**Background**
Builders of delivery, patrol and disinfection robots want to design only their own upper body. We supply them with a self-navigating mobile robot base that they screw it to. It works indoors on hard, dry floors in hospitals, hotels and offices, among people. We are a sheet-metal shop with a small turning and milling section; plastic parts are bought out.

**Goals**
- Carry 50 kg, including up a 10 degree ramp, and 80 kg on level floor.
- Travel at 1.2 m/s.
- Turn round within a corridor 750 mm wide.
- Cross door sills of 20 mm.
- Run for 8 hours between charges.
- Sense obstacles on all sides, whatever body is fitted.
- Stop when the lower front is touched with no more than 15 N.
- Emergency stop of category 1 to IEC 60204-1, which must work even if the software hangs.

**Constraints**
- Volume: 1,500 a year.
- Size: at most 600 mm long, 520 mm wide and 360 mm high, controls included.
- Mass: at most 50 kg with battery, so that two people can lift it.
- Dock: the existing charging dock gives 25.5 V at 6 A through two level bars, centred 70.5 and 119.5 mm above the floor. A loaded base may run into it at 0.2 m/s.
- Upper bodies: existing ones use eleven M3 screws. From the middle of the base (x right, y forward, mm) they lie at (±208; −109, 0, 109), (±155, 224), (±60, −216) and (0, −225).
- Cost: EUR 2,500 a base for parts and labour.
- Tooling: EUR 200,000 in all.
- Labour: four fitters assemble six bases a day, so each base gets about five hours.

The designer's answer:

**What the brief asks of the running gear**

I allow 41.5 kg for the base. With 50 kg on top, a 10 degree ramp pulls back with 91.5 × 9.81 × sin 10° = 156 N. On the level the frame carries 80 kg, or 785 N. The corridor limits the swept circle, and the sill and the foot of the ramp set the wheel travel.

**Decisions**

1. **Two driven wheels in the middle, four castors at the corners.** The base turns about the middle of its axle. The farthest point, the bumper's end, is under 330 mm away, so it sweeps less than 660 mm. With the axle 160 mm further back, that point would lie about 460 mm out and sweep 920 mm, too much for the corridor.

2. **Hub motors without gears.** A 165 mm wheel at 139 rpm gives 1.2 m/s. Two motors rated at 7 N m push with 2 × 7 / 0.0825 = 170 N, against 156 N on the ramp. A geared motor about 150 mm long would not fit in the 70 mm between tyre and wall, and would add a gearbox a side. Spring brakes were left out for cost, but must be added: the driver holds the wheels electrically only while it has power.

3. **Levers, not springs alone, load the tyres.** At a grip of 0.45 the ramp needs 156 / 0.45 = 347 N on the tyres. Springs set for that would leave an empty base, 407 N in all, only 60 N for four castors. So on each side a rocker with the motor and an arm with the front castor share one 12 mm pin, 74 mm ahead of the axle. Their top plates butt above the pin like a knee. Shut, they are one lever, which puts about half of the loaded weight on the tyres, and more of it when empty (an estimate, to be weighed). The rear castors are fixed to the frame.

4. **Travel from the sill and the ramp.**
   - With a tyre on a 20 mm sill, the lever tilts 20 / 153 = 7.5 degrees and the frame 2.3 the other way. The rocker has 10.
   - At the foot of the ramp the front castors stand 153 × tan 10° = 27 mm up, which leaves a gap of 27 × 187 / 340 = 15 mm under the tyres. The knee opens 11.8 degrees and lowers the axle 74 × sin 11.8° = 15 mm, pressed by a spring with 125 N preload.
   - Polyurethane buffers end both these travels.

5. **Axle clamp.** An aluminium saddle and a 12 mm steel cap squeeze the axle's flats with four M6 screws. At 5 N m each gives about 4.2 kN. Together they resist 16.7 kN × 4.8 mm = 80 N m before a flat lifts, against a 15 N m motor peak. Two dowels set the wheel's toe.

6. **A box frame of flat and bent sheet.** A 6 mm steel floor, two 4 mm steel walls, two bulkheads and a 5 mm aluminium top frame close the box. A cast tray would need a large tool, and the plastic parts already need eleven moulds. A welded tube frame would need its pivot faces machined after welding. Dowels locate the walls, brackets and drive units, so that fitters need not align wheels or castors by eye.

7. **Aluminium above, steel below.** The payload plate would weigh 7.4 kg in steel; in aluminium it is 2.6 kg. It is 5 mm thick, on four posts 271 mm apart. With 785 N on a line midway, a strip 316 mm wide sees 6 × 785 × 271 / 4 / (316 × 5²) = 40 MPa.

8. **The scanner looks out between body and payload plate.** The 48 mm gap gives one lidar a view all round under any upper body. One in the nose would be blind behind. Posts and cable duct cost it about 30 degrees in five strips. Two depth cameras look forward and up.

9. **Seven cells, not eight.** The dock's 25.5 V is 3.6 V a cell for seven lithium iron phosphate cells; eight would never fill. At 62 W, 20 Ah would last 22.4 × 20 / 62 = 7.2 hours, so the cells are 25 Ah: 560 / 62 = 9 hours. The pack lies low between the walls.

10. **Charging contacts that give.** Their carrier floats 4.5 mm on two rubber cushions of 125 N/mm each. These store at least ½ × 250 × 4.5² = 2.5 J; with 80 kg on top, 121.5 kg at 0.2 m/s brings 2.4 J.

11. **A bumper on ball guides.** Plain guides 45 mm long would jam when struck more than 45 / (2 × 0.2) = 112 mm off the middle, and the bumper reaches 214 mm. Linear ball bearings avoid that. Two springs of 0.24 N/mm, squeezed 13.3 mm at the trip point, give 6.4 N; with the switches it trips at about 8 N.

12. **An emergency stop that does not wait for software.** One contact tells the driver to brake: 1.2 m/s at 2.2 m/s² takes 0.55 s and 0.33 m. The other is the only feed of the drive relay. A capacitor holds that relay for about a second, then power is cut regardless. The driver then shorts the windings, fed by its own logic supply.

**Cables**

- Motor leads leave through the hollow axles and flex in windows of the walls, which pass their plugs.
- The loom, camera and button leads rise through one duct in the hatch. They unplug outside the boxes, so plate and hatch lift off.
- The battery's plus lead runs through a pull-out key in that duct.

**Making at 1,500 a year**

- Frame, brackets, rockers and plates: laser cut, then bent where needed. Only the castor arms and rear castor brackets are welded; the arms' bush seats are reamed after welding.
- Covers, bumper, duct, contact carrier and electronics cases: injection moulded, with draft. One side cover, turned round, fits both sides and saves a mould.
- Posts, pins and spring seats: turned. Axle saddles: milled.
- Bought: hub motors, driver, castors, battery, lidar, cameras, computer, switches, buffers, guides and fasteners.

**Assembly and service**

1. Set the walls on the floor's dowels; add the bulkheads with guides, switches and sensors.
2. Fit the rear castors, complete drive units and stop brackets.
3. Add apron, bumper, motor driver, power board and battery tray.
4. Stand the springs on the rockers, clamp the top frame down on them and screw it on. Lay the harness.
5. Fit covers and contacts, then deck, battery and hatch.
6. Add payload plate, button box, computer and controller.

For a battery change, payload plate, hatch and strap come off and the pack lifts straight out. For a wheel change the side cover, liner and front stop bracket come off and the spring is released; then the whole drive unit comes out, on four screws from below.

**Check against the brief**

- 50 kg on 10 degrees: to be tested. Rated thrust is 170 N against 156 N; rolling resistance above the 14 N left draws on the motors' peak torque, so the longest ramp that their heating allows must be worked out.
- 80 kg on the level: plate met at 40 MPa, or about 120 at the edge of a hole; 6061-T6 yields at 240. The rockers are estimated at up to 220 MPa at worst; to be tested, and their fatigue over sills worked out. S235, which yields at 235 MPa, would leave too thin a margin, so they are of S355MC, which also takes their tight bends: 355 / 220 = 1.6.
- 1.2 m/s: met at 139 rpm; held to 0.4 m/s down ramps.
- Corridor: met, under 660 mm swept of 750.
- Sills: to be tested at a roll, missed from rest. The front castors then need about 1.9 × 270 = 510 N, the smaller rear ones 2.5 × 220 = 550 N, and the motors peak at 364 N. When the base has stopped before one, the controller backs it off and takes a run. Astride one it lacks the room and must be helped over, so the controller starts it across only when the way beyond is clear. This stays open: it takes larger wheels and castors, or the buyer's consent to such help, which isn't in yet.
- 8 hours: 9 hours at 62 W, without the upper body's own draw; still to be checked with the brakes' coils and the distance sensors, which may take 560 / 8 − 62 = 8 W in all. That holds for new cells; the capacity needed as they age must be worked out.
- Sensing all round: missed in five strips, about 30 degrees in all, and low down, as the lidar scans 233 mm above the floor and the depth cameras look up from 192 mm. Distance sensors in the covers must watch the strips and the floor around the base; number and places are to be worked out.
- Touch: 8 N of the 15 allowed, by calculation; to be tested. The bumper cannot absorb a crash at full speed, so the controller slows the base first, by lidar and cameras, and stops it if their data fail. Low things escape both, so for these it needs the distance sensors too.
- Emergency stop: built as category 1, missed on ramps, where it creeps and, if the software has hung and let it go down faster than 0.4 m/s, still rolls when power is cut; timing, and braking on ramps, to be tested. The yellow ground that the standard asks for behind the red button isn't in the model yet.
- Size: met, 545 × 465 × 319 mm of 600 × 520 × 360.
- Mass: met, 41.5 kg of 50, which leaves 8.5 kg for the brakes and distance sensors.
- Dock: contact heights met, 70.5 and 119.5 mm. The knock is 2.4 J against 2.5 J by calculation; to be tested.
- Upper-body screws: met, all eleven.
- Cost and tooling: not costed; before release, parts and labour must be priced against EUR 2,500, and the eleven moulds and other tools against EUR 200,000. Sheet frame, gearless motors and the shared side cover serve them; brakes and sensors add cost.
- Five hours' assembly: to be tested.

Trade-offs that cannot stay: after a stop on a ramp the base creeps, at an estimated 0.3 m/s on 10 degrees, so controller and manual allow parking only on the level. The hub motors need spring brakes that close as the drive relay drops and can be opened by hand, each holding over 156 × 0.0825 / 2 = 6.4 N m; whether the hubs have room for them must still be checked. Down 10 degrees, half the weight presses the tyres with 442 N, which leaves 0.45 × 442 − 156 = 43 N to brake with, or 0.47 m/s²: 2.6 s from 1.2 m/s, while the relay drops after one. So the controller holds the base to 0.4 m/s down ramps, which are marked on its map: 0.4 / 0.47 = 0.85 s. A load far forward, or hard braking with one, nods the body onto its front buffers and takes grip from the tyres. Uphill, a high load leans on the rear castors, which costs grip too. The load's forward limit, its greatest height and the braking rate must be worked out so that grip remains.

The model below has neither the brakes, the distance sensors nor the yellow ground yet; these, the sills, the costing, the load's limits, the braking rate and the other sums and tests named above hold up its release.

design.py (build123d, millimetres) builds the pieces and their assembly, and ends with product, the parts list, where each made piece names the folder of its shop programs. Its other words: bodies: what moves as one, the first standing still; joins: how the copies of a body hold; joints: a tree, each at 0 in the pose drawn; stops: copies that meet at the end of a range; followers: pushed along until they touch; rolls: how it runs on the floor; springs: their two ends; cables: drawn only; order: each copy with the way it comes from, and how far; show: about six seconds of the product at work; along: threaded on before the wire is fixed; bends: pressed aside as the other moves; carries: the load of its use; yearly: how many are made in a year; spec: the ratings, loads, sizes and flows of such a product; drives: what moves each axis; tools: tool points with their payload. Part 1 of 4:

FILE: design.py
"""X is across, y forward, z up; the origin lies on the floor under the drive axle."""
import functools
import math

from build123d import *


LEFT, RIGHT, BACK, FORE, DOWN, UP = (-1, 0, 0), (1, 0, 0), (0, -1, 0), (0, 1, 0), (0, 0, -1), (0, 0, 1)
SIDES = (-1, 1)
CLEAR = {2: 2.4, 3: 3.4, 4: 4.5, 5: 5.5, 6: 6.6}  # ISO 273 clearance holes
ROOMY = 5.3  # for an M4 screw whose hole lies across a bend from what locates the piece
SUNK = 2.24  # ISO 10642 head, in diameters


def paired(points):
    """The points of the right side, and their mirror images before them."""
    return [(side * p[0], *p[1:]) for side in SIDES for p in points]


def grid(x, y, dx, dy):
    return [(x + i * dx, y + j * dy) for i in SIDES for j in SIDES]


# Skin. Its facets are profiles (distance from the middle, height, corner radius), straight or swung about a far axis.
SKIN = 3  # wall of the covers
SEAM = 0.5
COVER_HOLE = 3.8  # for an M3 screw, with room for a long moulding's shrinkage
BODY_LOW, BODY_TOP = 31, 221
SIDE_PROFILE = [(230, 250), (232.6, 150, 700), (232, 92, 50), (211, 20)]
SIDE_BOW = 1620
SILL_PROFILE = [(240, 250), (240, 61), (181, 20)]
SILL_BOW = 8000
REAR_PROFILE = [(239, 250), (244.7, 52, 58), (211, 20)]
FRONT_PROFILE = [(269, 250), (271.5, 60, 90), (257, 20)]
FRONT_BOW = 590
CORNER_PROFILE = [(295.5, 250), (304.7, 57, 55), (286, 20)]
CORNER_ANGLE = 42
FLANK = [(224.7, 224), (230, 70, 30), (220, 46.2, 14), (190, 45.8), (190, 30)]  # edge of a side cover: y, z
FLANK_X, SILL_X, SILL_TOP = 193, 198.5, 44  # where it ends inboard, at the seams and at its foot
PANEL = [(201, 240), (208, 100, 28)]  # groove round the side panel: y, z
PANEL_GROOVE, PANEL_DEPTH = 7, 2
FLANK_SCREW_Y, FLANK_SCREW_Z, FLANK_SEAT_X = 80, 54, 214
APRON_TOP = 120
BROW = [(100, 222.3), (271.5, 220.2, 42), (273, 100)]  # top of the front cover: y, z
BROW_EDGE = [(78, 171, 6), (88, 190, 6), (188, 190, 5), (192.5, 222), (240, 222)]  # its edge on the deck
EYE, EYE_YAW, EYE_PITCH = (70, 243, 192), 25, 30  # floor of a depth camera's recess
EYE_L, EYE_H, EYE_BLEND = 88, 26, 3
EYE_FLARE = (0.65, 0.7, 1.1, 0.47)  # slopes of its walls: inboard, outboard, below, above
PANE_T, EYE_PANE, DOCK_PANE_D = 1.5, (82, 21), 21
DOCK_Z, DOCK_FLOOR_Y = 143, 266
SMILE = [(134, 167.5, 22), (160, 200, 22), (176, 211)]  # light strip: x, z
SMILE_W, SMILE_DEPTH, SMILE_LEAD_X, SMILE_JOINT_X = 5, 1.5, 30, 70
PAD_W, PAD_H, PAD_Y, PAD_Z, PAD_BLEND = 116, 77, -247.5, 95, 4  # raised pad round the charging contacts
REAR_SCREWS = paired([(178, 182), (178, 91), (45, 51.5)])
APRON_WINDOW = (176, 40, 104)  # half width, sill and head of the opening behind the bumper
APRON_SCREWS = paired([(130, 112), (176, 112)])
FACE_SCREWS = paired([(138, 130), (138, 150)])  # a straight driver reaches them between spring and tyre

# Bumper
BUMPER_PROFILE = [(276, 150), (285, 76, 150), (272.5, 0)]
BUMPER_BOW, BUMPER_HALF, BUMPER_LOW, BUMPER_TOP, BUMPER_RIM = 740, 214, 30, 108, 9
BUMPER_END_X, BUMPER_END_R = 194, 45  # its ends curl back
BUMPER_TRIP, BUMPER_TRAVEL, BUMPER_GIVE = 3.3, 5.5, 2.2  # it switches, meets its buffers, and squeezes them until its rim lies on the apron
GUIDES, GUIDE_L, GUIDE_D = paired([(60, 76)]), 70, 8  # x, z, level with the bar's crest
GUIDE_BEARING, GUIDE_FLANGE, GUIDE_SCREW_X, GUIDE_SEAT = (15, 45), (32, 21, 5), 12, 1.9  # LMH8LUU linear ball bearing
BUMPER_STOPS = paired([(28, 80), (158, 91)])  # x, z
SWITCH_X, SWITCH_Y, SWITCH_Z = 105, 242, 91
STRIKERS, STRIKER_D, STRIKER_T = paired([(SWITCH_X + 5, SWITCH_Z + 2.5)]), 10, 8  # foam pads that press the levers

# Bumper switches: 20 x 10 microswitch with a plain lever
SWITCH_POINT = 9.1  # lever's tip above the holes where it switches, within 0.8; it bottoms 0.8 lower
SWITCH_HX = -8.6  # lever's hinge along x
SWITCH_HY = 7.6  # lever's hinge above the mounting holes
SWITCH_REACH = 16  # lever's length from its hinge
SWITCH_LIFT = 12.5  # lever's slope at rest
SWITCH_WIDE = 3.6  # lever width
SWITCH_L = 19.8  # case length
SWITCH_H = 10.2  # case height
SWITCH_T = 6.4  # case thickness
SWITCH_BELOW = 2.9  # mounting holes above the case's foot
SWITCH_PITCH = 9.5  # between the mounting holes
SWITCH_HOLE = 2.35  # mounting hole
SWITCH_PX = -2.5  # plunger from the middle, along x
SWITCH_PD = 2  # plunger diameter
SWITCH_TX = [-8, 0.8, 8]  # terminals along x
SWITCH_TERM_W = 3.2  # terminal width
SWITCH_TERM_L = 6.4  # terminal length
SWITCH_TERM_T = 0.5  # terminal thickness
SWITCH_EYE = 1.6  # hole in the terminal, 0 for none

CONTACT_Z = (70.5, 119.5)
CONTACT_W, CONTACT_H, CONTACT_T, CONTACT_CREST, CONTACT_BOW, CONTACT_SLOPE = 88, 15, 1, -261, 120, 19
CONTACT_SCREW_X, CARRIER_Y, CARRIER_T = 52, -233, 2.5
CARRIER_SCREWS, CARRIER_SHOULDER = paired([(36, PAD_Z)]), (4, 10)  # it floats on two shoulder screws
CUSHION, CUSHION_SQUEEZE, CUSHION_CORNER = (46, 12, 12), 0.5, 2  # rubber behind each contact, which leads a knock straight into the bulkhead
CARRIER_RIB, CARRIER_RIB_X, STUD_WINDOW = 1.5, (-16, -8, 0, 8, 16), (26, 60, 15)

# Frame
LIGHT, SHEET = 2, 4  # steel gauges; each is bent at a radius of its thickness
CLINCH = {3: (4.2, 6.3, 1.5), 4: (5.4, 7.9, 2), 6: (8.7, 11, 4)}  # self-clinching nuts: hole, body, height
BASE_T = 6
BASE_TOP = BODY_LOW + BASE_T
WALL_X, WALL_LIP_X, WALL_SCREW_X, WALL_END = 73, 98, 89, 222
WALL_OUT, HEAD_Y = WALL_X + SHEET, WALL_END + SHEET
WALL_FOOT, WALL_HEEL = (-110, 58), (66, 112)  # the heel bears on the base plate beside the rocker's pivot
FRAME_LOW, FRAME_TOP = 210, 215
WALL_FOOT_SCREWS = paired([(WALL_SCREW_X, y) for y in (-95, -45, 0, 48)])
WALL_TOP_SCREWS = paired([(WALL_SCREW_X, y) for y in (-195, -100, 20, 100, 168)])
REAR_HEAD_SCREWS = paired([(WALL_SCREW_X, z) for z in (100, 180)])
FRONT_HEAD_SCREWS = paired([(WALL_SCREW_X, z) for z in (115, 148)])
REAR_FOOT_SCREWS, FRONT_FOOT_SCREWS = paired([(49, -203)]), paired([(40, 205)])
DOWEL_D, DOWEL_L, DOWEL_CLEAR = 5, 10, 5.1  # ISO 2338 m6, pressed into a reamed hole; the piece that it locates is drilled
DOWEL_SLOT = (7, 5.2)  # locates across itself only, and leaves the bends their tolerance along it
WALL_FOOT_DOWELS, WALL_TOP_DOWELS = paired([(WALL_SCREW_X, y) for y in (-70, 24)]), paired([(WALL_SCREW_X, 60)])
REAR_HEAD_DOWEL, FRONT_HEAD_DOWEL = (WALL_SCREW_X, 140), (WALL_SCREW_X, 132)  # in the right wall only; a bulkhead's foot sets its height
LINER_X, LINER_HALF, LINER_TOP, LINER_IN, LINER_T = 198, 94, 186, 148, 1.5
LINER_SCREWS = [(x, side * 104) for x in (170, 184) for side in SIDES]
LOOM_HOLE_D, LOOM_HOLE_Z, TAPPING_CLEAR = 20, 100, 3.9

# Deck, posts and payload plate
DECK_T, DECK_REAR = 3, -236
DECK_LOW = BODY_TOP - DECK_T
FLANK_TOP_SCREW = (215, 89)
FLANK_TOP_SCREWS = grid(0, 0, *FLANK_TOP_SCREW)
DECK_SCREWS = paired([(179, -227), (112, -227), (112, 90)])
BROW_SCREWS = paired([(84, 199), (177, 203)])
DECK_HOLES = paired([(159, -148), (127, 113)])
HATCH_HALF, HATCH_END = 101, 72  # it uncovers the battery, its plugs, its strap's screws and the blade fuses
HATCH_SCREWS = paired([(WALL_SCREW_X, -160), (WALL_SCREW_X, 40)])
DUCT_W, DUCT_L, DUCT_Y, DUCT_TOP = 58, 54, -182, 246
DUCT_FLOOR = 2.5
RISER_X, RISER_Y, DUCT_WAY = -18, -194, (14, 42)
OUTLET_X, OUTLET_BODY, OUTLET_SCREWS = 0, (8.2, 15.6), [(0, side * 13) for side in SIDES]  # the 24 V outlet, an XT60 in the duct's floor
ISOLATOR_X, ISOLATOR_BODY, ISOLATOR_SCREWS = 17.5, (11, 22), [(0, side * 16) for side in SIDES]  # the battery's disconnect, an XT90 beside it
ISOLATOR_PIN_Y, ISOLATOR_MOUTH, ISOLATOR_DEPTH = 5.5, 5.5, 10
WALL_RUN_Y, TIE_Y, TIE_Z, TIE_HALF, TIE_DEPTH = 28, (-120, 14), 176, 10, 7.4  # ties keep the leads on the walls, out of the battery's way
POSTS = paired([(135.5, -147), (135.5, 169)])
POST_D, POST_FLATS, POST_FLAT_Z, POST_THREAD = 15, 13, (246, 262), 14
PLATE_LOW, PLATE_TOP, SUB_TOP = 269, 274, 278
PLATE_EDGE = [(214, 150, 1), (205, 150, 2), (205, 174, 2), (212, 174, 1), (211, 198, 3), (195, 219, 3), (193, 225, 3), (185, 232, 3)]  # one quarter
PLATE_HALF, PLATE_PORT, PLATE_PORT_AT = 214.5, (14, 8), (72, 213)  # two ports at its front edge, each with a round notch inboard
PAYLOAD_M3 = paired([(208, -109), (208, 0), (208, 109), (155, 224), (60, -216)]) + [(0, -225)]  # the eleven for the upper body
PAYLOAD_M4 = paired([(189, -178), (189, 178), (180, -212), (180, 212), (152, -224), (193, -163)])
SUB_W, SUB_L = 400, 150
SUB_SCREWS = grid(0, 0, 180, 60)

# Running gear
WHEEL_D, WHEEL_W, WHEEL_X, RIM_R, TREADS = 165, 43, 169, 64, 50
AXLE_Z = WHEEL_D / 2
AXLE_D, AXLE_FLATS = 17, 14
HUB_BEARINGS_X, STATOR_R, STATOR_W, SLOTS, MAGNETS = (-23, 9), 54, 24, 27, 30
CASTOR_X, CASTOR_W, CASTOR_TRAIL, CASTOR_PLATE, CASTOR_HOLES, CASTOR_SHEET = 130.5, 31, 22, (74, 58), (30, 22), 2.5
REAR_Y, REAR_D, REAR_H = -165, 63.5, 82
FRONT_Y, FRONT_D, FRONT_H = 175, 75, 100
REAR_SWEEP, FRONT_SWEEP = 118, 130  # the covers' feet are cut away round the swivelling castors
CASTOR_BRACKET_W, CASTOR_BRACKET_REACH, CASTOR_BRACKET_TOP = 66, CASTOR_X + 39, 190
CASTOR_BRACKET_SCREWS = grid(REAR_Y, 138, 22, 38)  # y, z
CASTOR_BRACKET_DOWELS = [(REAR_Y + side * 22, 138) for side in SIDES]

# Suspension. On each side a rocker with the hub motor and an arm with the front castor share one pin, and their top plates butt above it,
# like a knee. Shut, they are one lever that gives the tyres half of the loaded robot's weight. A load far forward, or hard braking, only nods the body
# onto the buffers over the front castors, and the rear castors rise a little; the knee then opens, and the spring keeps the tyre on the floor.
PIVOT_Y, PIVOT_Z, PIN_D, BUSH_D, LEAD_IN = 74, 58, 12, 14, 0.5
ROCK = (-10, 1.3)  # knee shut: drive wheel up, on a sill of 20; front castor up, to its buffer
KNEE = (0, 11.8)  # drive wheel down, at the foot of a 10 degree ramp
ROCKER_X, ROCKER_HALF, CHEEK_LOW = 111, 25, 76
CHEEK_NOTCHES = (11, AXLE_D + 1.5)  # for the motor's lead inboard and its axle outboard
ROCKER_TOP = FRONT_H + SHEET
CHEEK_GAP, BOSS_R = 1.4, 13  # a bush's flange and 0.4 of end play; the cheeks' radius about the pin
EAR_HALF, ARM_HALF = ROCKER_HALF + CHEEK_GAP + SHEET, ROCKER_HALF - SHEET - CHEEK_GAP  # over the pivot bracket, and over the castor arm
ROCKER_TAIL, ARM_NOSE, ARM_WING, ARM_CHEEK_END = -46, FRONT_Y + 39, CASTOR_X + 31, FRONT_Y - 40
ARM_TOE = (104, 47, 3)  # it lands on the pivot bracket when the castor hangs free
PIN_GROOVE = 2 * EAR_HALF + 0.5
PIVOT_FOOT, PIVOT_SCREWS, PIVOT_DOWELS = (-12, 34), grid(0, 8, 18, 12), [(0, -6), (0, 24)]
SADDLE_W, SADDLE_L, CAP_T = 34, 44, 12
CAP_TOP = AXLE_Z - AXLE_FLATS / 2
SADDLE_LOW = CAP_TOP + 0.3  # the cap squeezes the axle's flats before it meets the saddle
CLAMP_SCREWS = grid(0, 0, 9, 14)  # tightened to 5 N m
SADDLE_DOWELS = [(0, side * 15) for side in SIDES]  # they set the wheel's toe
SPRING_X, SPRING_Y, SPRING_D, SPRING_WIRE = 116, 38, 30, 2.8
SEAT_D, SEAT_T, SEAT_H, SEAT_SPIGOT = 34, 3, 12, 23.5
SPRING_L = FRAME_LOW - ROCKER_TOP - 2 * SEAT_T
BUFFER_H, STOP_BUFFER_H, DROOP_Y = 15, 10, 2
BUMP_STOPS = [(-22, 133), (180, 116.5)]  # y, z of the shelves over the rocker's tail and over the front castor
BUMP_T, BUMP_W, BUMP_LEG = 5, 56, 42
BUMP_SCREWS, BUMP_DOWELS = paired([(18, 18)]), paired([(7, 32)])  # y, z from the middle of a shelf's underside
GUIDE_SPRING_D, GUIDE_SPRING_WIRE = 11, 0.7
GUIDE_FACE = HEAD_Y + GUIDE_FLANGE[2]
GUIDE_END = GUIDE_FACE - GUIDE_BEARING[1] + GUIDE_L
STRIKER_SEAT_Y = SWITCH_Y + SWITCH_POINT + BUMPER_TRIP + STRIKER_T

# DIN 471 circlip on the pivot pin
EXTERNAL_CIRCLIP_T = 1  # ring thickness
EXTERNAL_CIRCLIP_LUG = 3.3  # height of the lugs, across the ring
EXTERNAL_CIRCLIP_B = 1.8  # ring's width opposite the gap
EXTERNAL_CIRCLIP_HOLE = 1.7  # plier holes
EXTERNAL_CIRCLIP_WIDE = 3.4  # width of a lug, along the ring
EXTERNAL_CIRCLIP_GROOVE = 11.5  # groove diameter
EXTERNAL_CIRCLIP_GAP = 3.3  # gap between the lugs, fitted

# Battery, driver and power board
BATTERY, BATTERY_Y, TRAY_T, PAD_T = (120, 160, 135), -95, 1.5, 4
BATTERY_SOCKET, GAUGE_SOCKET, PAD_CORNER, END_PAD_T = (-42, 122), (42, 122), 5, 2  # the sockets are on its front: x, height
BATTERY_LOW = BASE_TOP + TRAY_T
BATTERY_TOP = BATTERY_LOW + BATTERY[2]
STRAP_W, STRAP_REACH = 60, 104
STRAP_SCREWS = grid(0, BATTERY_Y, 12, 95)
DRIVER_Y, DRIVER_PLUG_Z = 112, BASE_TOP + 16
DRIVER_SCREWS = grid(0, DRIVER_Y, 42, 70)
SHELF_Y, SHELF, PILLAR_H = 105, (140, 156), 80
SHELF_Z, PILLARS = BASE_TOP + PILLAR_H, grid(0, 90, 58, 45)
BOARD_T, BOARD_CORNER, POWER_HOLE_D, NAV_HOLE_D = 1.6, 2, 3.2, 2.4
POWER_BOARD, POWER_Z = (136, 150), SHELF_Z + 10
POWER_HOLES, DRIVE_FUSE = grid(0, 0, 62, 69) + [(0, 0)], (-36, -50)
POWER_PLUGS = {"battery": (-42, -67), "driver": (-40, 63), "charge": (-4, -68), "gauge": (17, -68), "user": (36, -67), "stop": (55, -59), "buttons": (55, -51), "loom": (57, -24),
               "can": (-14, 68), "left switch": (0, 68), "right switch": (11, 68), "left magnet": (23, 68), "right magnet": (36, 68), "light": (48, 68), "lidar": (56, 40)}

# Sensors
LIDAR_Y, LIDAR_LOW, LIDAR_W, LIDAR_BASE_H, LIDAR_D, LIDAR_H = 125, 206, 77, 16.5, 70, 39
LIDAR_LEAD_Z = 7  # the lead leaves forward, over the 5 V converter
LIDAR_SCREWS, LIDAR_PEGS = grid(0, 0, 26, 26), grid(0, LIDAR_Y, 52, 25)
CAMERA, CAMERA_BACK, CAMERA_SCREW_X = (60, 17, 11), -15, 15
CAMERA_FOOT_SCREWS = [(-14, -45), (14, -45)]
DOCK_PEGS, DOCK_BOARD_Y = grid(0, 0, 14, 14), WALL_END + 20
MAGNET_X, MAGNET_Y, MAGNET_TOP, MAGNET_SCREW_X = 42, 241, 42, 11
MAGNET_BRACKET_SCREWS = paired([(20, 58)])

# Computer and controller on the sub-plate
BOX_WALL, TUB_WALL = 2, 1.6
PC_X, PC_W, PC_L, PC_BRIM, PC_TOP, PC_LID_W, PC_LID_L = 48.5, 160, 110, 298, 319, 128, 82
PC_BOARD, PC_BOARD_TOP = (146, 102), 287.5
PC_SEAM_X, PC_SEAM_W, PC_SEAM_DEPTH = -34.5, 1.8, 0.8  # runs up the lid's back, over its top and down its front
PC_POSTS, PC_FEET = grid(0, 0, 69.5, 47.5), grid(0, 0, 85, 42)
PC_HOODS = [(-59.5, 14.2, 303), (31, 27, 306.5)]  # over the barrel and Ethernet sockets: x, width, top
PC_CAMERA_X, PC_SUPPLY_X = (-30, -8, 14), -56  # front sockets for the three cameras and the 12 V lead
PC_SINK_H, PC_FAN_H = 17, 10
NAV_X, NAV_W, NAV_L, NAV_SKIRT, NAV_TOP, NAV_EAR_Z = -87, 86, 72, 286, 301.5, 288
NAV_FLOOR = SUB_TOP + LIGHT
NAV_EARS, NAV_FEET = grid(0, 0, 48, 22), [(-30, 0), (30, 0)]
NAV_BOARD, NAV_BOARD_Z, NAV_HOLES = (76, 62), 285.4, grid(0, 0, 33.5, 26.5)  # it lies in the tub, level with the rim
NAV_TONGUE = (28.5, 34.5)  # half width and end of the board's tongue, which brings the sockets' mouths to the case's face
NAV_PLUGS = {"loom": (-8, 24.5), "computer": (22.5, 24.5)}  # 24-way and 4-way Micro-Fit 3.0
NAV_WINDOW_TOP = 298.5  # over the plugs' latches
NAV_PEGS = [(NAV_PLUGS[name][0] + shift, NAV_PLUGS[name][1] + 5.82) for name, shift in (("loom", -14.35), ("loom", 14.35), ("computer", 0))]  # of those sockets

# Buttons, in a closed steel box at the plate's front edge, where a palm strikes the stop and no load covers it.
# Two screws free the box, so that an upper body can take it
KEYS_W, KEYS_BACK, KEYS_FACE, KEYS_TOP, KEYS_FOOT, KEYS_GAP = 90, 128, 206, 316, 18, 0.4
BUTTON_Z, BUTTON_PITCH, BUTTON_HOLE = 296, 27, 16.2
BUTTONS = {name: (PC_X + k * BUTTON_PITCH, KEYS_FACE, BUTTON_Z) for name, k in (("Stop", 0), ("Power", -1), ("Release", 1))}
KEYS_SOCKETS, SOCKET_HOLE = {name: (PC_X - KEYS_W / 2, y, 290) for name, y in (("Stop", 139), ("Button", 157))}, 10.2  # M8 A, IEC 61076-2-104
KEYS_SCREWS = [(PC_X + side * (KEYS_W / 2 + 10), 180) for side in SIDES]

# The harness on the payload plate and its two P-clips
LOOM_D, LEAD_D, HARNESS_X, HARNESS_Z, HARNESS_BEND = 7.2, 3.5, -37.4, 300.5, 25
HARNESS_CLIP, HARNESS_CLIP_AT = (13, 1.4, 12, 5, 14.5), (HARNESS_X, -112)  # bore, band's thickness and width, screw, and its distance from the bore
LEAD_CLIP, LEAD_CLIP_AT = (7, 1.2, 10, 4, 11.5), (-58, 112)

# ---------------------------------------------------------------- sketches and features that many pieces share

def outline(points):
    """A polygon; a third number rounds that corner."""
    with BuildSketch() as shape:
        Polygon(*[p[:2] for p in points], align=None)
        for x, y, *radius in points:
            if radius:
                fillet(shape.vertices().sort_by_distance((x, y, 0))[0], radius[0])
    return shape.sketch


def symmetric(half):
    """An outline from its right half."""
    return outline(half + [(-p[0], *p[1:]) for p in reversed(half)])


def oblong(u0, u1, v0, v1, radius=0):
    with BuildSketch() as shape:
        with Locations(((u0 + u1) / 2, (v0 + v1) / 2)):
            if not radius:
                Rectangle(abs(u1 - u0), abs(v1 - v0))
            elif 2 * radius < abs(v1 - v0) - 0.01:
                RectangleRounded(abs(u1 - u0), abs(v1 - v0), radius)
            else:
                SlotOverall(abs(u1 - u0), abs(v1 - v0))
    return shape.sketch


def centred(width, height, radius=0, u=0, v=0):
    return oblong(u - width / 2, u + width / 2, v - height / 2, v + height / 2, radius)


def tongue(u0, u1, root, tip, radius=3):
    """A flange that runs along v from root to tip, with its free corners rounded."""
    return outline([(u0, root), (u1, root), (u1, tip, radius), (u0, tip, radius)])


def lug(root, tip, v0, v1, radius=3):
    """The same, running along u."""
    return outline([(root, v0), (tip, v0, radius), (tip, v1, radius), (root, v1)])


def discs(points, d):
    with BuildSketch() as shape:
        with Locations(*points):
            Circle(d / 2)
    return shape.sketch


def grown(sketch, amount):
    with BuildSketch() as shape:
        add(sketch)
        if amount:
            offset(amount=amount, kind=Kind.INTERSECTION)
    return shape.sketch


def beside(path, distance):
    """The line that runs so far to the left of a path, with its corner radii about the same centres."""
    points = [Vector(p[:2]) for p in path]
    ways = [(b - a).normalized() for a, b in zip(points, points[1:])]
    line = []
    for k, point in enumerate(points):
        before, after = ways[max(k - 1, 0)], ways[min(k, len(ways) - 1)]
        corner = point + Vector(UP).cross(before + after) * (distance / (1 + before.dot(after)))
        line.append((corner.X, corner.Y, *[r - distance * math.copysign(1, before.cross(after).Z) for r in path[k][2:]]))
    return line


def strip(path, t):
    """The section of bent sheet about its middle line; a corner without a radius of its own has an inside radius of t."""
    path = [path[0], *[p if len(p) > 2 else (*p, 1.5 * t) for p in path[1:-1]], path[-1]]
    return outline(beside(path, -t / 2) + beside(path, t / 2)[::-1])


def prism(sketch, plane, amount, draft=0):
    with BuildPart() as solid:
        with BuildSketch(plane):
            add(sketch)
        if draft:
            face = solid.pending_faces[0]
            solid.pending_faces, solid.pending_face_planes = [], []
            way = plane.z_dir * math.copysign(1, amount)
            extrude(face if face.normal_at().dot(way) > 0 else -face, amount=abs(amount), dir=way, taper=draft)
        else:
            extrude(amount=amount, dir=plane.z_dir)
    return solid.part


def along_x(sketch, start, end, draft=0):
    """Extrudes a sketch in y and z; with draft it narrows toward the end."""
    return prism(sketch, Plane.YZ.offset(start), end - start, draft)


def along_y(sketch, start, end, draft=0):
    """Extrudes a sketch in x and z."""
    return prism(sketch, Plane.XZ.offset(-start), start - end, draft)


def along_z(sketch, start, end, draft=0):
    """Extrudes a sketch in x and y."""
    return prism(sketch, Plane.XY.offset(start), end - start, draft)


def bend(start, end, first, second, t):
    """The quarter round between two flanges: its axis, and the two ways in which their outer faces look."""
    start, end, first = Vector(start), Vector(end), Vector(first)
    with BuildPart() as corner:
        face = Face(Wire.make_polygon([start + first * t, start + first * 2 * t, end + first * 2 * t, end + first * t]))
        revolve(face, Axis(start, first.cross(Vector(second))), 90)
    return corner.part


def at(point, way=UP):
    """The place of a piece whose z axis points that way."""
    return Location(Plane(origin=point, x_dir=FORE if abs(way[0]) > 0.9 else RIGHT, z_dir=way))


def on_x(points, x):
    return [(x, y, z) for y, z in points]


def on_y(points, y):
    return [(x, y, z) for x, z in points]


def on_z(points, z):
    return [(x, y, z) for x, y in points]


def moved(points, du, dv=0):
    return [(u + du, v + dv) for u, v in points]


def turned(profile):
    """A solid of revolution about z from its (radius, z) corners."""
    with BuildPart() as solid:
        with BuildSketch(Plane.XZ):
            add(outline(profile))
        revolve(axis=Axis.Z)
    return solid.part


def pegs(points, way, d, length, draft=0.0):
    """Round bosses or core pins that start at the points and narrow along the way."""
    peg = turned([(0, 0), (d / 2, 0), (d / 2 - length * math.tan(math.radians(draft)), length), (0, length)])
    return [peg.moved(at(p, way)) for p in points]


def drill(points, way, d, depth, sink=0):
    """Holes in the piece that is being built; sink is the mouth of a 90 degree countersink."""
    mouth = [(sink / 2, 0), (d / 2, (sink - d) / 2)] if sink else [(d / 2, 0)]
    tool = turned([(0, 0), *mouth, (d / 2, depth), (0, depth)])
    add([tool.moved(at(p, way)) for p in points], mode=Mode.SUBTRACT)


def countersink(points, way, thread, depth, hole=None):
    drill(points, way, hole or CLEAR[thread], depth, SUNK * thread)


def mirrored(part):
    with BuildPart() as other:
        add(part)
        mirror(about=Plane.YZ, mode=Mode.REPLACE)
    return other.part


# ---------------------------------------------------------------- skin

@functools.cache
def facet(profile, inset, bearing, bow=0):
    """All that lies behind one face of the body, which looks toward the bearing and is bowed to that radius."""
    line = beside(profile, -inset)
    back = -300 if bow else -400
    section = outline([*line, (back, line[-1][1]), (back, line[0][1])])
    axis, arc = Axis((profile[0][0] - bow, 0, 0), UP), min(math.degrees(1400 / (bow or 1)), 170)
    with BuildPart() as solid:
        with BuildSketch(Plane.XZ):
            add(section)
        if bow:
            revolve(axis=axis, revolution_arc=arc)
        else:
            extrude(amount=450, both=True)
    return solid.part.rotate(axis, -arc / 2 if bow else 0).rotate(Axis.Z, bearing)


@functools.cache
def hull(inset):
    """The body as one solid, so far under its outer face."""
    with BuildPart() as body:
        add(along_z(centred(520, 620), 27, 240))
        add(facet(tuple(REAR_PROFILE), inset, -90), mode=Mode.INTERSECT)
        add(facet(tuple(FRONT_PROFILE), inset, 90, FRONT_BOW), mode=Mode.INTERSECT)
        for bearing in (0, 180):
            add(facet(tuple(SIDE_PROFILE), inset, bearing, SIDE_BOW), mode=Mode.INTERSECT)
            add(facet(tuple(SILL_PROFILE), inset, bearing, SILL_BOW), mode=Mode.INTERSECT)
            for side in SIDES:
                add(facet(tuple(CORNER_PROFILE), inset, bearing + side * CORNER_ANGLE), mode=Mode.INTERSECT)
    return body.part


@functools.cache
def flank_room():
    """What the two side covers take up, with their seams."""
    edge = symmetric([(FLANK[0][0] + SEAM, 300), *[(p[0] + SEAM, p[1] - SEAM, *p[2:]) for p in FLANK[:-1]], (FLANK[-1][0] + SEAM, -50)])
    return [along_x(edge, side * 300, side * (FLANK_X - SEAM)) for side in SIDES] + [along_x(oblong(-FLANK[-1][0] - SEAM, FLANK[-1][0] + SEAM, -50, 300), -FLANK_X, FLANK_X)]


def groove(band, depth):
    with BuildPart() as cutter:
        add(band)
        add(hull(depth), mode=Mode.SUBTRACT)
    return cutter.part


@functools.cache
def flanks(inset):
    """The body with the grooves round its side panels."""
    rim = symmetric([(PANEL[0][0], 260), PANEL[1]])
    band = grown(rim, inset) - grown(symmetric([(PANEL[0][0], 290), PANEL[1]]), -PANEL_GROOVE - inset)
    with BuildPart() as body:
        add(hull(inset))
        add([groove(along_x(band, side * 200, side * 250), inset + PANEL_DEPTH) for side in SIDES], mode=Mode.SUBTRACT)
    return body.part


def side_cover_pins():
    """Arched recesses and holes for the two lower screws."""
    arches = [along_x(tongue(y - 5.5, y + 5.5, 41, FLANK_SCREW_Z + 5.5, 5.4), 224, FLANK_SEAT_X, 2) for y in (-FLANK_SCREW_Y, FLANK_SCREW_Y)]
    return arches + pegs([(FLANK_SEAT_X + 1, side * FLANK_SCREW_Y, FLANK_SCREW_Z) for side in SIDES], LEFT, COVER_HOLE, FLANK_SEAT_X + 1 - LINER_X, 0.6)


def side_cover_top_holes():
    return [(x, y) for x, y in FLANK_TOP_SCREWS if x > 0]


def make_side_cover():
    with BuildPart() as bosses:
        for y in (-FLANK_SCREW_Y, FLANK_SCREW_Y):
            add(along_x(tongue(y - 8, y + 8, 41, FLANK_SCREW_Z + 8, 7.9), 224, FLANK_SEAT_X - 2.5, 2))
            add(pegs([(FLANK_SEAT_X, y, FLANK_SCREW_Z)], LEFT, 8.4, FLANK_SEAT_X - LINER_X, 1))
        for x, y in side_cover_top_holes():  # tongues that slide in between frame and deck
            add(along_x(oblong(y - 10, y + 10, FRAME_TOP - 0.05, DECK_LOW), 228, x - 8, 0.5))
        add(hull(SKIN / 2), mode=Mode.INTERSECT)
    with BuildPart() as cover:
        add(flanks(0))
        add(flanks(SKIN), mode=Mode.SUBTRACT)
        add(along_x(symmetric(FLANK), FLANK_X, 240, 0.6), mode=Mode.INTERSECT)
        add(along_y(outline([(190, 0), (240, 0), (240, BODY_TOP + 0.1), (190, BODY_TOP - 0.4)]), -250, 250), mode=Mode.INTERSECT)  # draft on its top edge
        add(along_x(oblong(-240, 240, 0, SILL_TOP), 0, SILL_X), mode=Mode.SUBTRACT)
        add(bosses.part)
        add(side_cover_pins(), mode=Mode.SUBTRACT)
        drill(on_z(side_cover_top_holes(), DECK_LOW + 1), DOWN, 5, 5)
    return cover.part


@functools.cache
def tail(inset):
    """The body with the pad round the contacts."""
    with BuildPart() as body:
        add(hull(inset))
        flare = 14 * math.tan(math.radians(35)) - inset / math.cos(math.radians(35))
        add(along_y(grown(centred(PAD_W, PAD_H, 12, v=PAD_Z), flare), PAD_Y + 14, PAD_Y + inset, 35))
        fillet([e for e in body.edges() if abs(e.center().Y - PAD_Y - inset) < 0.01 and abs(e.center().X) < PAD_W], PAD_BLEND - inset)
    return body.part


def rear_cover_pins():
    """Counterbores and holes for the six screws, and the slots for the contacts."""
    seat = -HEAD_Y - 2.5
    return (pegs(on_y(REAR_SCREWS, seat - 22), FORE, 7.4, 22, 0.7) + pegs(on_y(REAR_SCREWS, seat - 1), FORE, COVER_HOLE, 3.5)
            + [along_y(centred(CONTACT_W + 5, CONTACT_H + 4.5, 1.5, v=z), PAD_Y - 1, PAD_Y + SKIN, 1) for z in CONTACT_Z])


def castor_sweep(y, d):
    return pegs(paired([(CASTOR_X, y, 0)]), UP, d, 50)


def cover_span(way, low, top):
    """From the end of the sill outward, with draft on the cut edges."""
    near, far = way * FLANK[-1][0], way * 300
    return along_x(outline([(near, low + 0.4), (far, low - 0.7), (far, top + 0.6), (near, top - 0.5)]), -260, 260)


def make_rear_cover():
    with BuildPart() as bosses:
        add(pegs(on_y(REAR_SCREWS, -HEAD_Y - 24), FORE, 11.6, 24, 1))
        add(tail(SKIN / 2), mode=Mode.INTERSECT)
    with BuildPart() as cover:
        add(tail(0))
        add(tail(SKIN), mode=Mode.SUBTRACT)
        add(cover_span(-1, BODY_LOW, BODY_TOP), mode=Mode.INTERSECT)
        add(flank_room(), mode=Mode.SUBTRACT)
        add(castor_sweep(REAR_Y, REAR_SWEEP), mode=Mode.SUBTRACT)
        add(bosses.part)
        add(rear_cover_pins(), mode=Mode.SUBTRACT)
    return cover.part


def eye_yaw(side):
    return Location((side * EYE[0], *EYE[1:]), (0, 0, -side * EYE_YAW))


def eye_place(side):
    """z looks out of the recess, y points down it."""
    return eye_yaw(side) * Rotation(EYE_PITCH - 90, 0, 0)


def eye_funnel(inset):
    with BuildPart() as funnel:
        for rise in (-inset, 60):
            inboard, outboard, below, above = [rise * slope + inset * math.hypot(1, slope) for slope in EYE_FLARE]
            with BuildSketch(Plane.XY.offset(rise)):
                add(oblong(-EYE_L / 2 - inboard, EYE_L / 2 + outboard, -EYE_H / 2 - above, EYE_H / 2 + below, 99))
        loft(ruled=True)
    return funnel.part.moved(eye_place(1))


def smile_band(width):
    band = strip([(-p[0], *p[1:]) for p in reversed(SMILE)] + SMILE, width)
    return along_y(band + discs(paired([SMILE[-1]]), width), 225, 290)


@functools.cache
def nose(inset):
    """The body with its brow, the camera recesses and the bed of the light strip."""
    funnel = eye_funnel(inset)
    dish = turned([(0, -inset), (11.5 + inset / 4, -inset), (30 + inset * 2.3, 8), (0, 8)])
    with BuildPart() as body:
        add(hull(inset))
        add(along_x(outline([*beside(BROW, -inset), (100, 100)]), -260, 260), mode=Mode.INTERSECT)
        face = body.part.shell()
        for recess in (funnel, mirrored(funnel)):
            add(recess, mode=Mode.SUBTRACT)
            if inset < EYE_BLEND:
                fillet([e for e in body.edges(Select.LAST) if max(face.distance_to(e @ 0.5), recess.distance_to(e @ 0.5)) < 0.01], EYE_BLEND - inset)
        add([groove(smile_band(SMILE_W + 1.5 * inset), inset + SMILE_DEPTH), dish.moved(at((0, DOCK_FLOOR_Y, DOCK_Z), FORE))], mode=Mode.SUBTRACT)
    return body.part


def front_cover_pins():
    """The three camera openings and the hole for the light strip's lead."""
    with BuildPart() as opening:
        for back, less in ((-1, 0), (4.2, 0.4)):
            with BuildSketch(Plane(Pos(0, -back, 0) * eye_place(1))):
                SlotOverall(60 - less, 13 - less)
        loft(ruled=True)
    return [opening.part, mirrored(opening.part), *pegs([(0, DOCK_FLOOR_Y + 1, DOCK_Z)], BACK, 15, SKIN + 1, 1), *pegs([(SMILE_LEAD_X, 270, SMILE[0][1])], BACK, 3.4, 6, 1)]


def screw_bosses(points):
    """Bosses behind a front moulding, with pilots for 3.5 mm thread-forming screws."""
    with BuildPart() as bosses:
        add(pegs(on_y(points, HEAD_Y + 40), BACK, 8, 40, 0.6))
        add(hull(SKIN / 2), mode=Mode.INTERSECT)
    with BuildPart() as pilots:
        add(pegs(on_y(points, HEAD_Y), FORE, 2.9, 40, 0.55))
        add(hull(SKIN + 0.2), mode=Mode.INTERSECT)
    return bosses.part, pilots.part


def brow_outline(front):
    return symmetric([*BROW_EDGE, (BROW_EDGE[-1][0], front)])


def make_front_cover():
    bosses, pilots = screw_bosses(FACE_SCREWS)
    with BuildPart() as cover:
        add(nose(0))
        add(nose(SKIN), mode=Mode.SUBTRACT)
        add(along_x(outline([(150, APRON_TOP + 1.4), (300, APRON_TOP - 0.1), (300, 240), (150, 240)]), -260, 260), mode=Mode.INTERSECT)
        add(flank_room()[:2], mode=Mode.SUBTRACT)
        add(along_z(brow_outline(300), 100, 240), mode=Mode.INTERSECT)
        add(bosses)
        add([pilots, *front_cover_pins()], mode=Mode.SUBTRACT)
        add(brow_screw_holes(), mode=Mode.SUBTRACT)
    return cover.part


def brow_screw_holes(above=1):
    hole = turned([(0, above), (2 * SUNK, above), (2 * SUNK, 0), (2.5, 2.5 - 2 * SUNK), (2.5, -DECK_T - 0.5), (0, -DECK_T - 0.5)])
    return [hole.moved(Pos(p)) for p in on_z(BROW_SCREWS, BODY_TOP)]


def apron_window():
    half, low, top = APRON_WINDOW
    return along_y(oblong(-half - 0.5, half + 0.5, low - 0.5, top + 0.5, 10), 280, 230, 0.8)


def make_apron():
    bosses, pilots = screw_bosses(APRON_SCREWS)
    with BuildPart() as apron:
        add(hull(0))
        add(hull(SKIN), mode=Mode.SUBTRACT)
        add(cover_span(1, BODY_LOW, APRON_TOP - 0.7), mode=Mode.INTERSECT)
        add([*flank_room(), apron_window(), *castor_sweep(FRONT_Y, FRONT_SWEEP)], mode=Mode.SUBTRACT)
        add(bosses)
        add(pilots, mode=Mode.SUBTRACT)
    return apron.part


@functools.cache
def bumper_face(inset):
    """All that lies behind its face: the profile swung about the bow's axis, and on about a near one at each end."""
    line, turn = beside(BUMPER_PROFILE, -inset), math.degrees(math.asin(BUMPER_END_X / BUMPER_BOW))
    bow, end = [Axis((BUMPER_PROFILE[0][0] - radius, 0, 0), UP) for radius in (BUMPER_BOW, BUMPER_END_R)]

    def sector(axis, back, start, arc):
        with BuildPart() as solid:
            with BuildSketch(Plane.XZ):
                add(outline([*line, (back, line[-1][1]), (back, line[0][1])]))
            revolve(axis=axis, revolution_arc=arc)
        return solid.part.rotate(axis, start)

    with BuildPart() as behind:
        add(sector(bow, 0, -turn, 2 * turn))
        add([sector(end, end.position.X, min(0, side * 90), 90).rotate(bow, side * turn) for side in SIDES])
    return behind.part.rotate(Axis.Z, 90)


def bumper_back():
    return facet(tuple(BUMPER_PROFILE), BUMPER_RIM, 90, BUMPER_BOW)


def bumper_stroke():
    """The room in front of the apron that the bumper's rim leaves free."""
    return facet(tuple(FRONT_PROFILE), 0, 90, FRONT_BOW).moved(Pos(0, BUMPER_TRAVEL + BUMPER_GIVE, 0))


def bumper_edge():
    return symmetric([(BUMPER_HALF, BUMPER_LOW - 0.3, 9), (BUMPER_HALF + 1, BUMPER_TOP + 0.5, 22)])


@functools.cache
def bumper_room():
    with BuildPart() as room:
        add(along_y(grown(bumper_edge(), -2.6), 230, 290, 1))
        add(bumper_face(SKIN), mode=Mode.INTERSECT)
    return room.part


def switch_place(side):
    """The lever's tip points outboard."""
    return Pos(side * SWITCH_X, SWITCH_Y, SWITCH_Z + SWITCH_T / 2) * Rot(0, 90 - 90 * side, 0) * Pos(0, 0, -SWITCH_T / 2)


def make_bumper():
    half, low, top = APRON_WINDOW
    with BuildPart() as skirt:  # closes the gap behind the bar and runs into the apron's opening
        add(along_y(tongue(1.5 - half, half - 1.5, low + 8, top - 1, 9), 285, 230, 0.5))
        add(along_y(tongue(3.9 - half, half - 3.9, low - 8, top - 3.4, 6.6), 285, 230, -0.5), mode=Mode.SUBTRACT)
        add(facet(tuple(FRONT_PROFILE), 2, 90, FRONT_BOW), mode=Mode.SUBTRACT)
    stop = HEAD_Y + BUFFER_H + BUMPER_TRAVEL
    with BuildPart() as cores:
        add(pegs(on_y(BUMPER_STOPS, stop), FORE, 10.4, 45, 0.6) + pegs(on_y(STRIKERS, STRIKER_SEAT_Y), FORE, 5.8, 20, 0.6) + pegs(on_y(GUIDES, GUIDE_END + 12), FORE, 6.6, 20, 1))
        add(bumper_face(SKIN + 0.2), mode=Mode.INTERSECT)
    with BuildPart() as back:  # bosses for the guides, the buffers and the switches' pads
        add(skirt.part)
        add(pegs(on_y(GUIDES, GUIDE_END + 30), BACK, 13, 30, 0.6) + pegs(on_y(BUMPER_STOPS, stop + 45), BACK, 15, 45, 0.6))
        add(pegs(on_y(STRIKERS, STRIKER_SEAT_Y + 20), BACK, STRIKER_D + 0.4, 20, 0.6))
        add(bumper_face(SKIN / 2), mode=Mode.INTERSECT)
    with BuildPart() as bar:
        add(along_y(bumper_edge(), 230, 290, 1))
        add(bumper_face(0), mode=Mode.INTERSECT)
        fillet([e for e in bar.edges() if len([f for f in bar.faces() if e in f.edges() and f.normal_at().Y > 0.5]) == 1], 2.5)
        add([bumper_room(), bumper_back(), bumper_stroke()], mode=Mode.SUBTRACT)
        add(back.part)
        drill(on_y(GUIDES, GUIDE_END), FORE, 7, 12.5)  # for M6 heat-set inserts
        add(cores.part, mode=Mode.SUBTRACT)
    return bar.part


def make_light_strip():
    with BuildPart() as light:
        add(smile_band(SMILE_W - 0.3))
        add(hull(0), mode=Mode.INTERSECT)
        add(hull(SMILE_DEPTH - 0.02), mode=Mode.SUBTRACT)
        add([groove(along_y(centred(SEAM, 2 * SMILE_W, u=side * SMILE_JOINT_X, v=SMILE[0][1]), 225, 290), SEAM) for side in SIDES], mode=Mode.SUBTRACT)  # joints of its diffuser
    return light.part


def make_depth_window():
    with BuildPart() as pane:
        with BuildSketch():
            SlotOverall(*EYE_PANE)
        extrude(amount=PANE_T)
    return pane.part


def make_docking_window():
    with BuildPart() as pane:
        with BuildSketch():
            Circle(DOCK_PANE_D / 2)
        extrude(amount=PANE_T)
    return pane.part


# ---------------------------------------------------------------- frame

def pivot_screws():
    return paired(moved(PIVOT_SCREWS, ROCKER_X, PIVOT_Y))


def base_dowels():
    return paired(moved(PIVOT_DOWELS, ROCKER_X, PIVOT_Y)) + WALL_FOOT_DOWELS


def make_base_plate():
    well = WHEEL_X - WHEEL_W / 2 - 4
    with BuildPart() as plate:
        with BuildSketch(Plane.XY.offset(BODY_LOW)):
            add(symmetric([(76, -216, 4), (76, -190, 4), (68, REAR_Y, 60), (76, -128, 40), (116, -104, 60), (150, -104, 20), (165, -116, 6), (194, -116, 4),
                           (194, -84, 4), (well, -84, 6), (well, 84, 6), (194, 84, 4), (194, 118, 4), (165, 118, 10), (150, 105, 20), (112, 106, 30),
                           (96, 115, 20), (75, 124, 30), (63, 160, 60), (66, HEAD_Y, 4)]))  # open round the wheels and the castors' sweep
        extrude(amount=BASE_T)
        countersink(on_z(WALL_FOOT_SCREWS + pivot_screws(), BODY_LOW), UP, 4, BASE_T)
        drill(on_z(REAR_FOOT_SCREWS + FRONT_FOOT_SCREWS + STRAP_SCREWS + DRIVER_SCREWS + PILLARS + paired(LINER_SCREWS), BASE_TOP), DOWN, 4, BASE_T)
        drill(paired([(ROCKER_X, DROOP_Y, BASE_TOP)]), DOWN, 6, BASE_T)
        drill(on_z(base_dowels(), BASE_TOP), DOWN, DOWEL_D, BASE_T)
    return plate.part


def at_bump_stops(points):
    return [point for stop in BUMP_STOPS for point in moved(points, *stop)]

def side_wall():
    """The wall on the right, without the holes that the left one lacks."""
    fold = 2 * SHEET
    x, low, top, end = WALL_X + fold, BASE_TOP + fold, FRAME_LOW - fold, WALL_END - fold
    lip, rear, front = (-210, 182), (80, 194), (102, 160)
    with BuildPart() as wall:
        with BuildSketch(Plane.YZ.offset(WALL_X)):
            add(outline([(WALL_FOOT[0], low), (WALL_HEEL[0], low, 2), (WALL_HEEL[0], BASE_TOP, 2), (WALL_HEEL[1], BASE_TOP, 2), (140, 92, 10),
                         (end, 92), (end, front[1] + 2), (lip[1], 192), (lip[1], top),
                         (-end, top), (-end, 72), (-130, 72, 10)]))
            add([oblong(-100, -60, 100, 184, 12), oblong(44, 136, 140, 184, 12), oblong(-14, 14, 58, 108, 10)], mode=Mode.SUBTRACT)  # the last passes the motor's plug
            add(discs([(y, TIE_Z + side * (TIE_HALF + 1.9)) for y in TIE_Y for side in SIDES], 5.5), mode=Mode.SUBTRACT)
        extrude(amount=SHEET)
        add([bend((x, WALL_FOOT[0], low), (x, WALL_FOOT[1], low), LEFT, DOWN, SHEET), along_z(lug(x, WALL_LIP_X, *WALL_FOOT), BASE_TOP, BASE_TOP + SHEET)])
        add([bend((x, lip[0], top), (x, lip[1], top), LEFT, UP, SHEET), along_z(lug(x, WALL_LIP_X, *lip), FRAME_LOW - SHEET, FRAME_LOW)])
        for way, (z0, z1) in ((-1, rear), (1, front)):
            add([bend((x, way * end, z0), (x, way * end, z1), LEFT, (0, way, 0), SHEET), along_y(lug(x, WALL_LIP_X, z0, z1), way * (WALL_END - SHEET), way * WALL_END)])
        drill(on_z(WALL_FOOT_SCREWS, BASE_TOP), UP, 4, SHEET)
        drill(on_z(WALL_TOP_SCREWS, FRAME_LOW), DOWN, 4, SHEET)
        drill(on_y(REAR_HEAD_SCREWS, -WALL_END), FORE, 4, SHEET)
        drill(on_y(FRONT_HEAD_SCREWS, WALL_END), BACK, 4, SHEET)
        drill(on_x(CASTOR_BRACKET_SCREWS + at_bump_stops(BUMP_SCREWS), WALL_OUT), LEFT, 4, SHEET)
        drill(on_z(WALL_FOOT_DOWELS, BASE_TOP), UP, DOWEL_CLEAR, SHEET)
        drill(on_z(WALL_TOP_DOWELS, FRAME_LOW), DOWN, DOWEL_D, SHEET)
        drill(on_x(CASTOR_BRACKET_DOWELS + at_bump_stops(BUMP_DOWELS), WALL_OUT), LEFT, DOWEL_D, SHEET)
    return wall.part


def make_right_wall():
    with BuildPart() as wall:
        add(side_wall())
        drill(on_y([REAR_HEAD_DOWEL], -WALL_END), FORE, DOWEL_D, SHEET)
        drill(on_y([FRONT_HEAD_DOWEL], WALL_END), BACK, DOWEL_D, SHEET)
    return wall.part


def make_left_wall():
    return mirrored(side_wall())


def dowel_slot(point, angle):
    with BuildSketch() as slot:
        with Locations(point):
            SlotOverall(*DOWEL_SLOT, rotation=angle)
    return slot.sketch


def make_rear_bulkhead():
    low, y, (near, far, high) = BASE_TOP + 2 * SHEET, -WALL_END + SHEET, STUD_WINDOW
    with BuildPart() as head:
        with BuildSketch(Plane.XZ.offset(WALL_END)):
            add(symmetric([(74, low, 3), (74, 70, 6), (92, 80, 6), (187, 80, 4), (187, 194, 4)]))
            add([oblong(side * near, side * far, z - high / 2, z + high / 2, 4) for side in SIDES for z in CONTACT_Z], mode=Mode.SUBTRACT)  # air round the contacts' studs
            add([oblong(-60, 60, 156, 182, 8), oblong(108, 165, 100, 176, 8), oblong(-165, -108, 100, 176, 8)], mode=Mode.SUBTRACT)
            add([discs(REAR_HEAD_SCREWS, ROOMY), dowel_slot(REAR_HEAD_DOWEL, 90)], mode=Mode.SUBTRACT)
        extrude(amount=SHEET)
        for side in SIDES:
            x0, x1 = side * 36, side * 62
            add([bend((x0, y, low), (x1, y, low), BACK, DOWN, SHEET), along_z(tongue(x0, x1, y, -192), BASE_TOP, BASE_TOP + SHEET)])
        drill(on_z(REAR_FOOT_SCREWS, BASE_TOP), UP, ROOMY, SHEET)
        drill(on_y(REAR_SCREWS + CARRIER_SCREWS, -HEAD_Y), FORE, 3, SHEET)
    return head.part


def switch_screws():
    return paired([(SWITCH_X + side * SWITCH_PITCH / 2, SWITCH_Y) for side in SIDES])


def guide_bearing_screws():
    return [(x + side * GUIDE_SCREW_X, z) for x, z in GUIDES for side in SIDES]


def make_front_bulkhead():
    low, y, ledge = BASE_TOP + 2 * SHEET, WALL_END - SHEET, SWITCH_Z + SHEET
    with BuildPart() as head:
        with BuildSketch(Plane.XZ.offset(-HEAD_Y)):
            add(symmetric([(62, low), (62, 54, 6), (83, 64, 6), (83, ledge, 6), (142, ledge, 4), (142, 83, 4), (186, 83, 4), (186, 143, 4), (130, 164, 10)]))  # the castors rise under it
            add([discs([(0, LOOM_HOLE_Z), (0, DOCK_Z)], LOOM_HOLE_D), discs(GUIDES, GUIDE_BEARING[0] + 0.3), discs(FRONT_HEAD_SCREWS, ROOMY), dowel_slot(FRONT_HEAD_DOWEL, 90),
                 discs(BUMPER_STOPS, CLEAR[6]), discs(APRON_SCREWS + FACE_SCREWS, TAPPING_CLEAR)], mode=Mode.SUBTRACT)
        extrude(amount=SHEET)
        add([bend((-62, y, low), (62, y, low), FORE, DOWN, SHEET), along_z(tongue(-62, 62, y, 195), BASE_TOP, BASE_TOP + SHEET)])
        for side in SIDES:  # ledges for the bumper switches
            x0, x1 = side * (SWITCH_X - 12), side * (SWITCH_X + 12)
            add([bend((x0, HEAD_Y + SHEET, ledge), (x1, HEAD_Y + SHEET, ledge), BACK, DOWN, SHEET), along_z(tongue(x0, x1, HEAD_Y + SHEET, SWITCH_Y + 5, 2), SWITCH_Z - SHEET, SWITCH_Z)])
        drill(on_z(FRONT_FOOT_SCREWS, BASE_TOP), UP, ROOMY, SHEET)
        drill(on_z(switch_screws(), SWITCH_Z), DOWN, 2, SHEET)
        drill(on_y(MAGNET_BRACKET_SCREWS, HEAD_Y), BACK, 4, SHEET)
        drill(on_y(guide_bearing_screws(), HEAD_Y), BACK, 3, SHEET)
        drill(on_y(moved(DOCK_PEGS, 0, DOCK_Z), HEAD_Y), BACK, 4.2, SHEET)  # for clinch standoffs
    return head.part


def camera_foot_screws():
    return [tuple((eye_yaw(side) * Pos(p)).position)[:2] for side in SIDES for p in CAMERA_FOOT_SCREWS]


def deck_pegs():
    return DECK_SCREWS + BROW_SCREWS + HATCH_SCREWS


def make_top_frame():
    t, half = FRAME_TOP - FRAME_LOW, LIDAR_W / 2 + 1.5
    with BuildPart() as frame:
        with BuildSketch(Plane.XY.offset(FRAME_LOW)):
            add(symmetric([(185, -234, 3), (210, -198, 6), (222.5, -98, 20), (222.5, 98, 20), (208, 190, 6), (186, 212, 4), (66, 212, 6), (56, 222, 6)]))
            add([oblong(-64, 64, -212, HATCH_END - 2, 8), oblong(142, 198, -112, 128, 14), oblong(-198, -142, -112, 128, 14)], mode=Mode.SUBTRACT)  # the battery lifts out through the first
            add([centred(2 * half, 2 * half, 8, v=LIDAR_Y), oblong(-10, 10, LIDAR_Y, LIDAR_Y + half + 22, 5)], mode=Mode.SUBTRACT)
            add([discs(POSTS, CLEAR[6]), discs(WALL_TOP_SCREWS, ROOMY), dowel_slot(WALL_TOP_DOWELS[0], 0)], mode=Mode.SUBTRACT)
        extrude(amount=t)
        drill(on_z(deck_pegs(), FRAME_TOP), DOWN, 7.1, t)  # for clinch standoffs
        drill(on_z(LIDAR_PEGS + camera_foot_screws(), FRAME_TOP), DOWN, CLEAR[3], t)
        drill(on_z(paired([(SPRING_X, SPRING_Y)]) + FLANK_TOP_SCREWS, FRAME_TOP), DOWN, 4, t)
        drill(on_z(WALL_TOP_DOWELS[1:], FRAME_TOP), DOWN, DOWEL_CLEAR, t)
    return frame.part


def make_wheel_liner():
    t = LINER_T
    x, y, top, low, toe = LINER_X - 2 * t, LINER_HALF - 2 * t, LINER_TOP - 2 * t, BASE_TOP + 2 * t, LINER_HALF + 18
    with BuildPart() as liner:
        with BuildSketch(Plane.YZ.offset(LINER_X - t)):
            add(symmetric([(toe, low), (toe, 52, 3), (y, 52, 2), (y, top)]))
        extrude(amount=t)
        add([bend((x, 3 - y, top), (x, y - 3, top), RIGHT, UP, t), along_z(lug(x, LINER_IN, 3 - y, y - 3), LINER_TOP - t, LINER_TOP)])
        for side in SIDES:
            add([bend((x, side * y, 58), (x, side * y, top - 3), RIGHT, (0, side, 0), t), along_y(lug(x, LINER_IN, 58, top - 3), side * (LINER_HALF - t), side * LINER_HALF)])
            y0, y1 = side * (LINER_HALF + 2), side * toe
            add([bend((x, y0, low), (x, y1, low), RIGHT, DOWN, t), along_z(lug(x, 163, y0, y1), BASE_TOP, BASE_TOP + t)])
        drill(on_z(LINER_SCREWS, BASE_TOP), UP, CLEAR[4], t)
        drill([(LINER_X, side * FLANK_SCREW_Y, FLANK_SCREW_Z) for side in SIDES], LEFT, CLINCH[3][0], t)
    return liner.part


def wall_angle(shelf_z, reach, top, width, t):
    """A heavy angle on the outside of a wall, with its shelf's underside at that height."""
    with BuildPart() as angle:
        add(along_y(strip([(WALL_OUT + t / 2, top), (WALL_OUT + t / 2, shelf_z + t / 2), (reach, shelf_z + t / 2)], t), -width / 2, width / 2))
        fillet(angle.edges().filter_by(Axis.X).group_by(Axis.Z)[-1] + angle.edges().filter_by(Axis.Z).group_by(Axis.X)[-1], 4)
    return angle.part


def make_castor_bracket():
    with BuildPart() as bracket:
        add(wall_angle(REAR_H, CASTOR_BRACKET_REACH, CASTOR_BRACKET_TOP, CASTOR_BRACKET_W, SHEET))
        drill(on_x(moved(CASTOR_BRACKET_SCREWS, -REAR_Y), WALL_OUT), RIGHT, CLEAR[4], SHEET)
        drill(on_x(moved(CASTOR_BRACKET_DOWELS, -REAR_Y), WALL_OUT), RIGHT, DOWEL_CLEAR, SHEET)
        drill(on_z(grid(CASTOR_X, 0, *CASTOR_HOLES), REAR_H), UP, CLINCH[6][0], SHEET)
    return bracket.part


def make_castor_gusset():
    """Stands in the castor bracket's corner, on 3 mm MIG fillets both sides; its heel clears the bend."""
    x, z, toe, top, land = WALL_OUT + SHEET, REAR_H + SHEET, CASTOR_BRACKET_REACH - 5.5, CASTOR_BRACKET_TOP - 6, 5
    with BuildPart() as gusset:
        with BuildSketch(Plane.XZ):
            add(outline([(x + 2 * land, z), (toe, z), (toe, z + land), (x + land, top), (x, top), (x, z + 2 * land)]))
        extrude(amount=SHEET / 2, both=True)
    return gusset.part


def make_bump_bracket():
    """z = 0 is its shelf's underside."""
    with BuildPart() as bracket:
        add(wall_angle(0, ROCKER_X + 12, BUMP_LEG, BUMP_W, BUMP_T))
        drill(on_x(BUMP_SCREWS, WALL_OUT), RIGHT, CLEAR[4], BUMP_T)
        drill(on_x(BUMP_DOWELS, WALL_OUT), RIGHT, DOWEL_CLEAR, BUMP_T)
        drill([(ROCKER_X, 0, 0)], UP, 6, BUMP_T)
    return bracket.part


def make_battery_tray():
    half, t = BATTERY[0] / 2 + 0.5, TRAY_T
    x, z, y = half - t, BATTERY_LOW + t, BATTERY[1] / 2
    with BuildPart() as tray:
        with BuildSketch(Plane.XY.offset(BASE_TOP)):
            add([centred(2 * x, 2 * y, v=BATTERY_Y), centred(STRAP_W, 2 * STRAP_REACH, 3, v=BATTERY_Y)])
            add(discs(STRAP_SCREWS, CLEAR[4]), mode=Mode.SUBTRACT)
        extrude(amount=t)
        for side in SIDES:
            add(bend((side * x, BATTERY_Y - y, z), (side * x, BATTERY_Y + y, z), DOWN, (side, 0, 0), t))
            add(along_x(tongue(BATTERY_Y - y, BATTERY_Y + y, z, BASE_TOP + 18), side * half, side * (half + t)))
    return tray.part


def make_battery_strap():
    t = TRAY_T
    y, low, top = BATTERY[1] / 2 + END_PAD_T + t / 2, BATTERY_LOW + t / 2, BATTERY_TOP + PAD_T + t / 2
    path = [(-STRAP_REACH, low), (-y, low), (-y, top), (y, top), (y, low), (STRAP_REACH, low)]
    with BuildPart() as strap:
        add(along_x(strip(moved(path, BATTERY_Y), t), -STRAP_W / 2, STRAP_W / 2))
        ends = strap.edges().filter_by(Axis.Z).group_by(Axis.Y)
        fillet(ends[0] + ends[-1], 3)
        drill(on_z(STRAP_SCREWS, BATTERY_LOW), UP, CLEAR[4], t)
    return strap.part
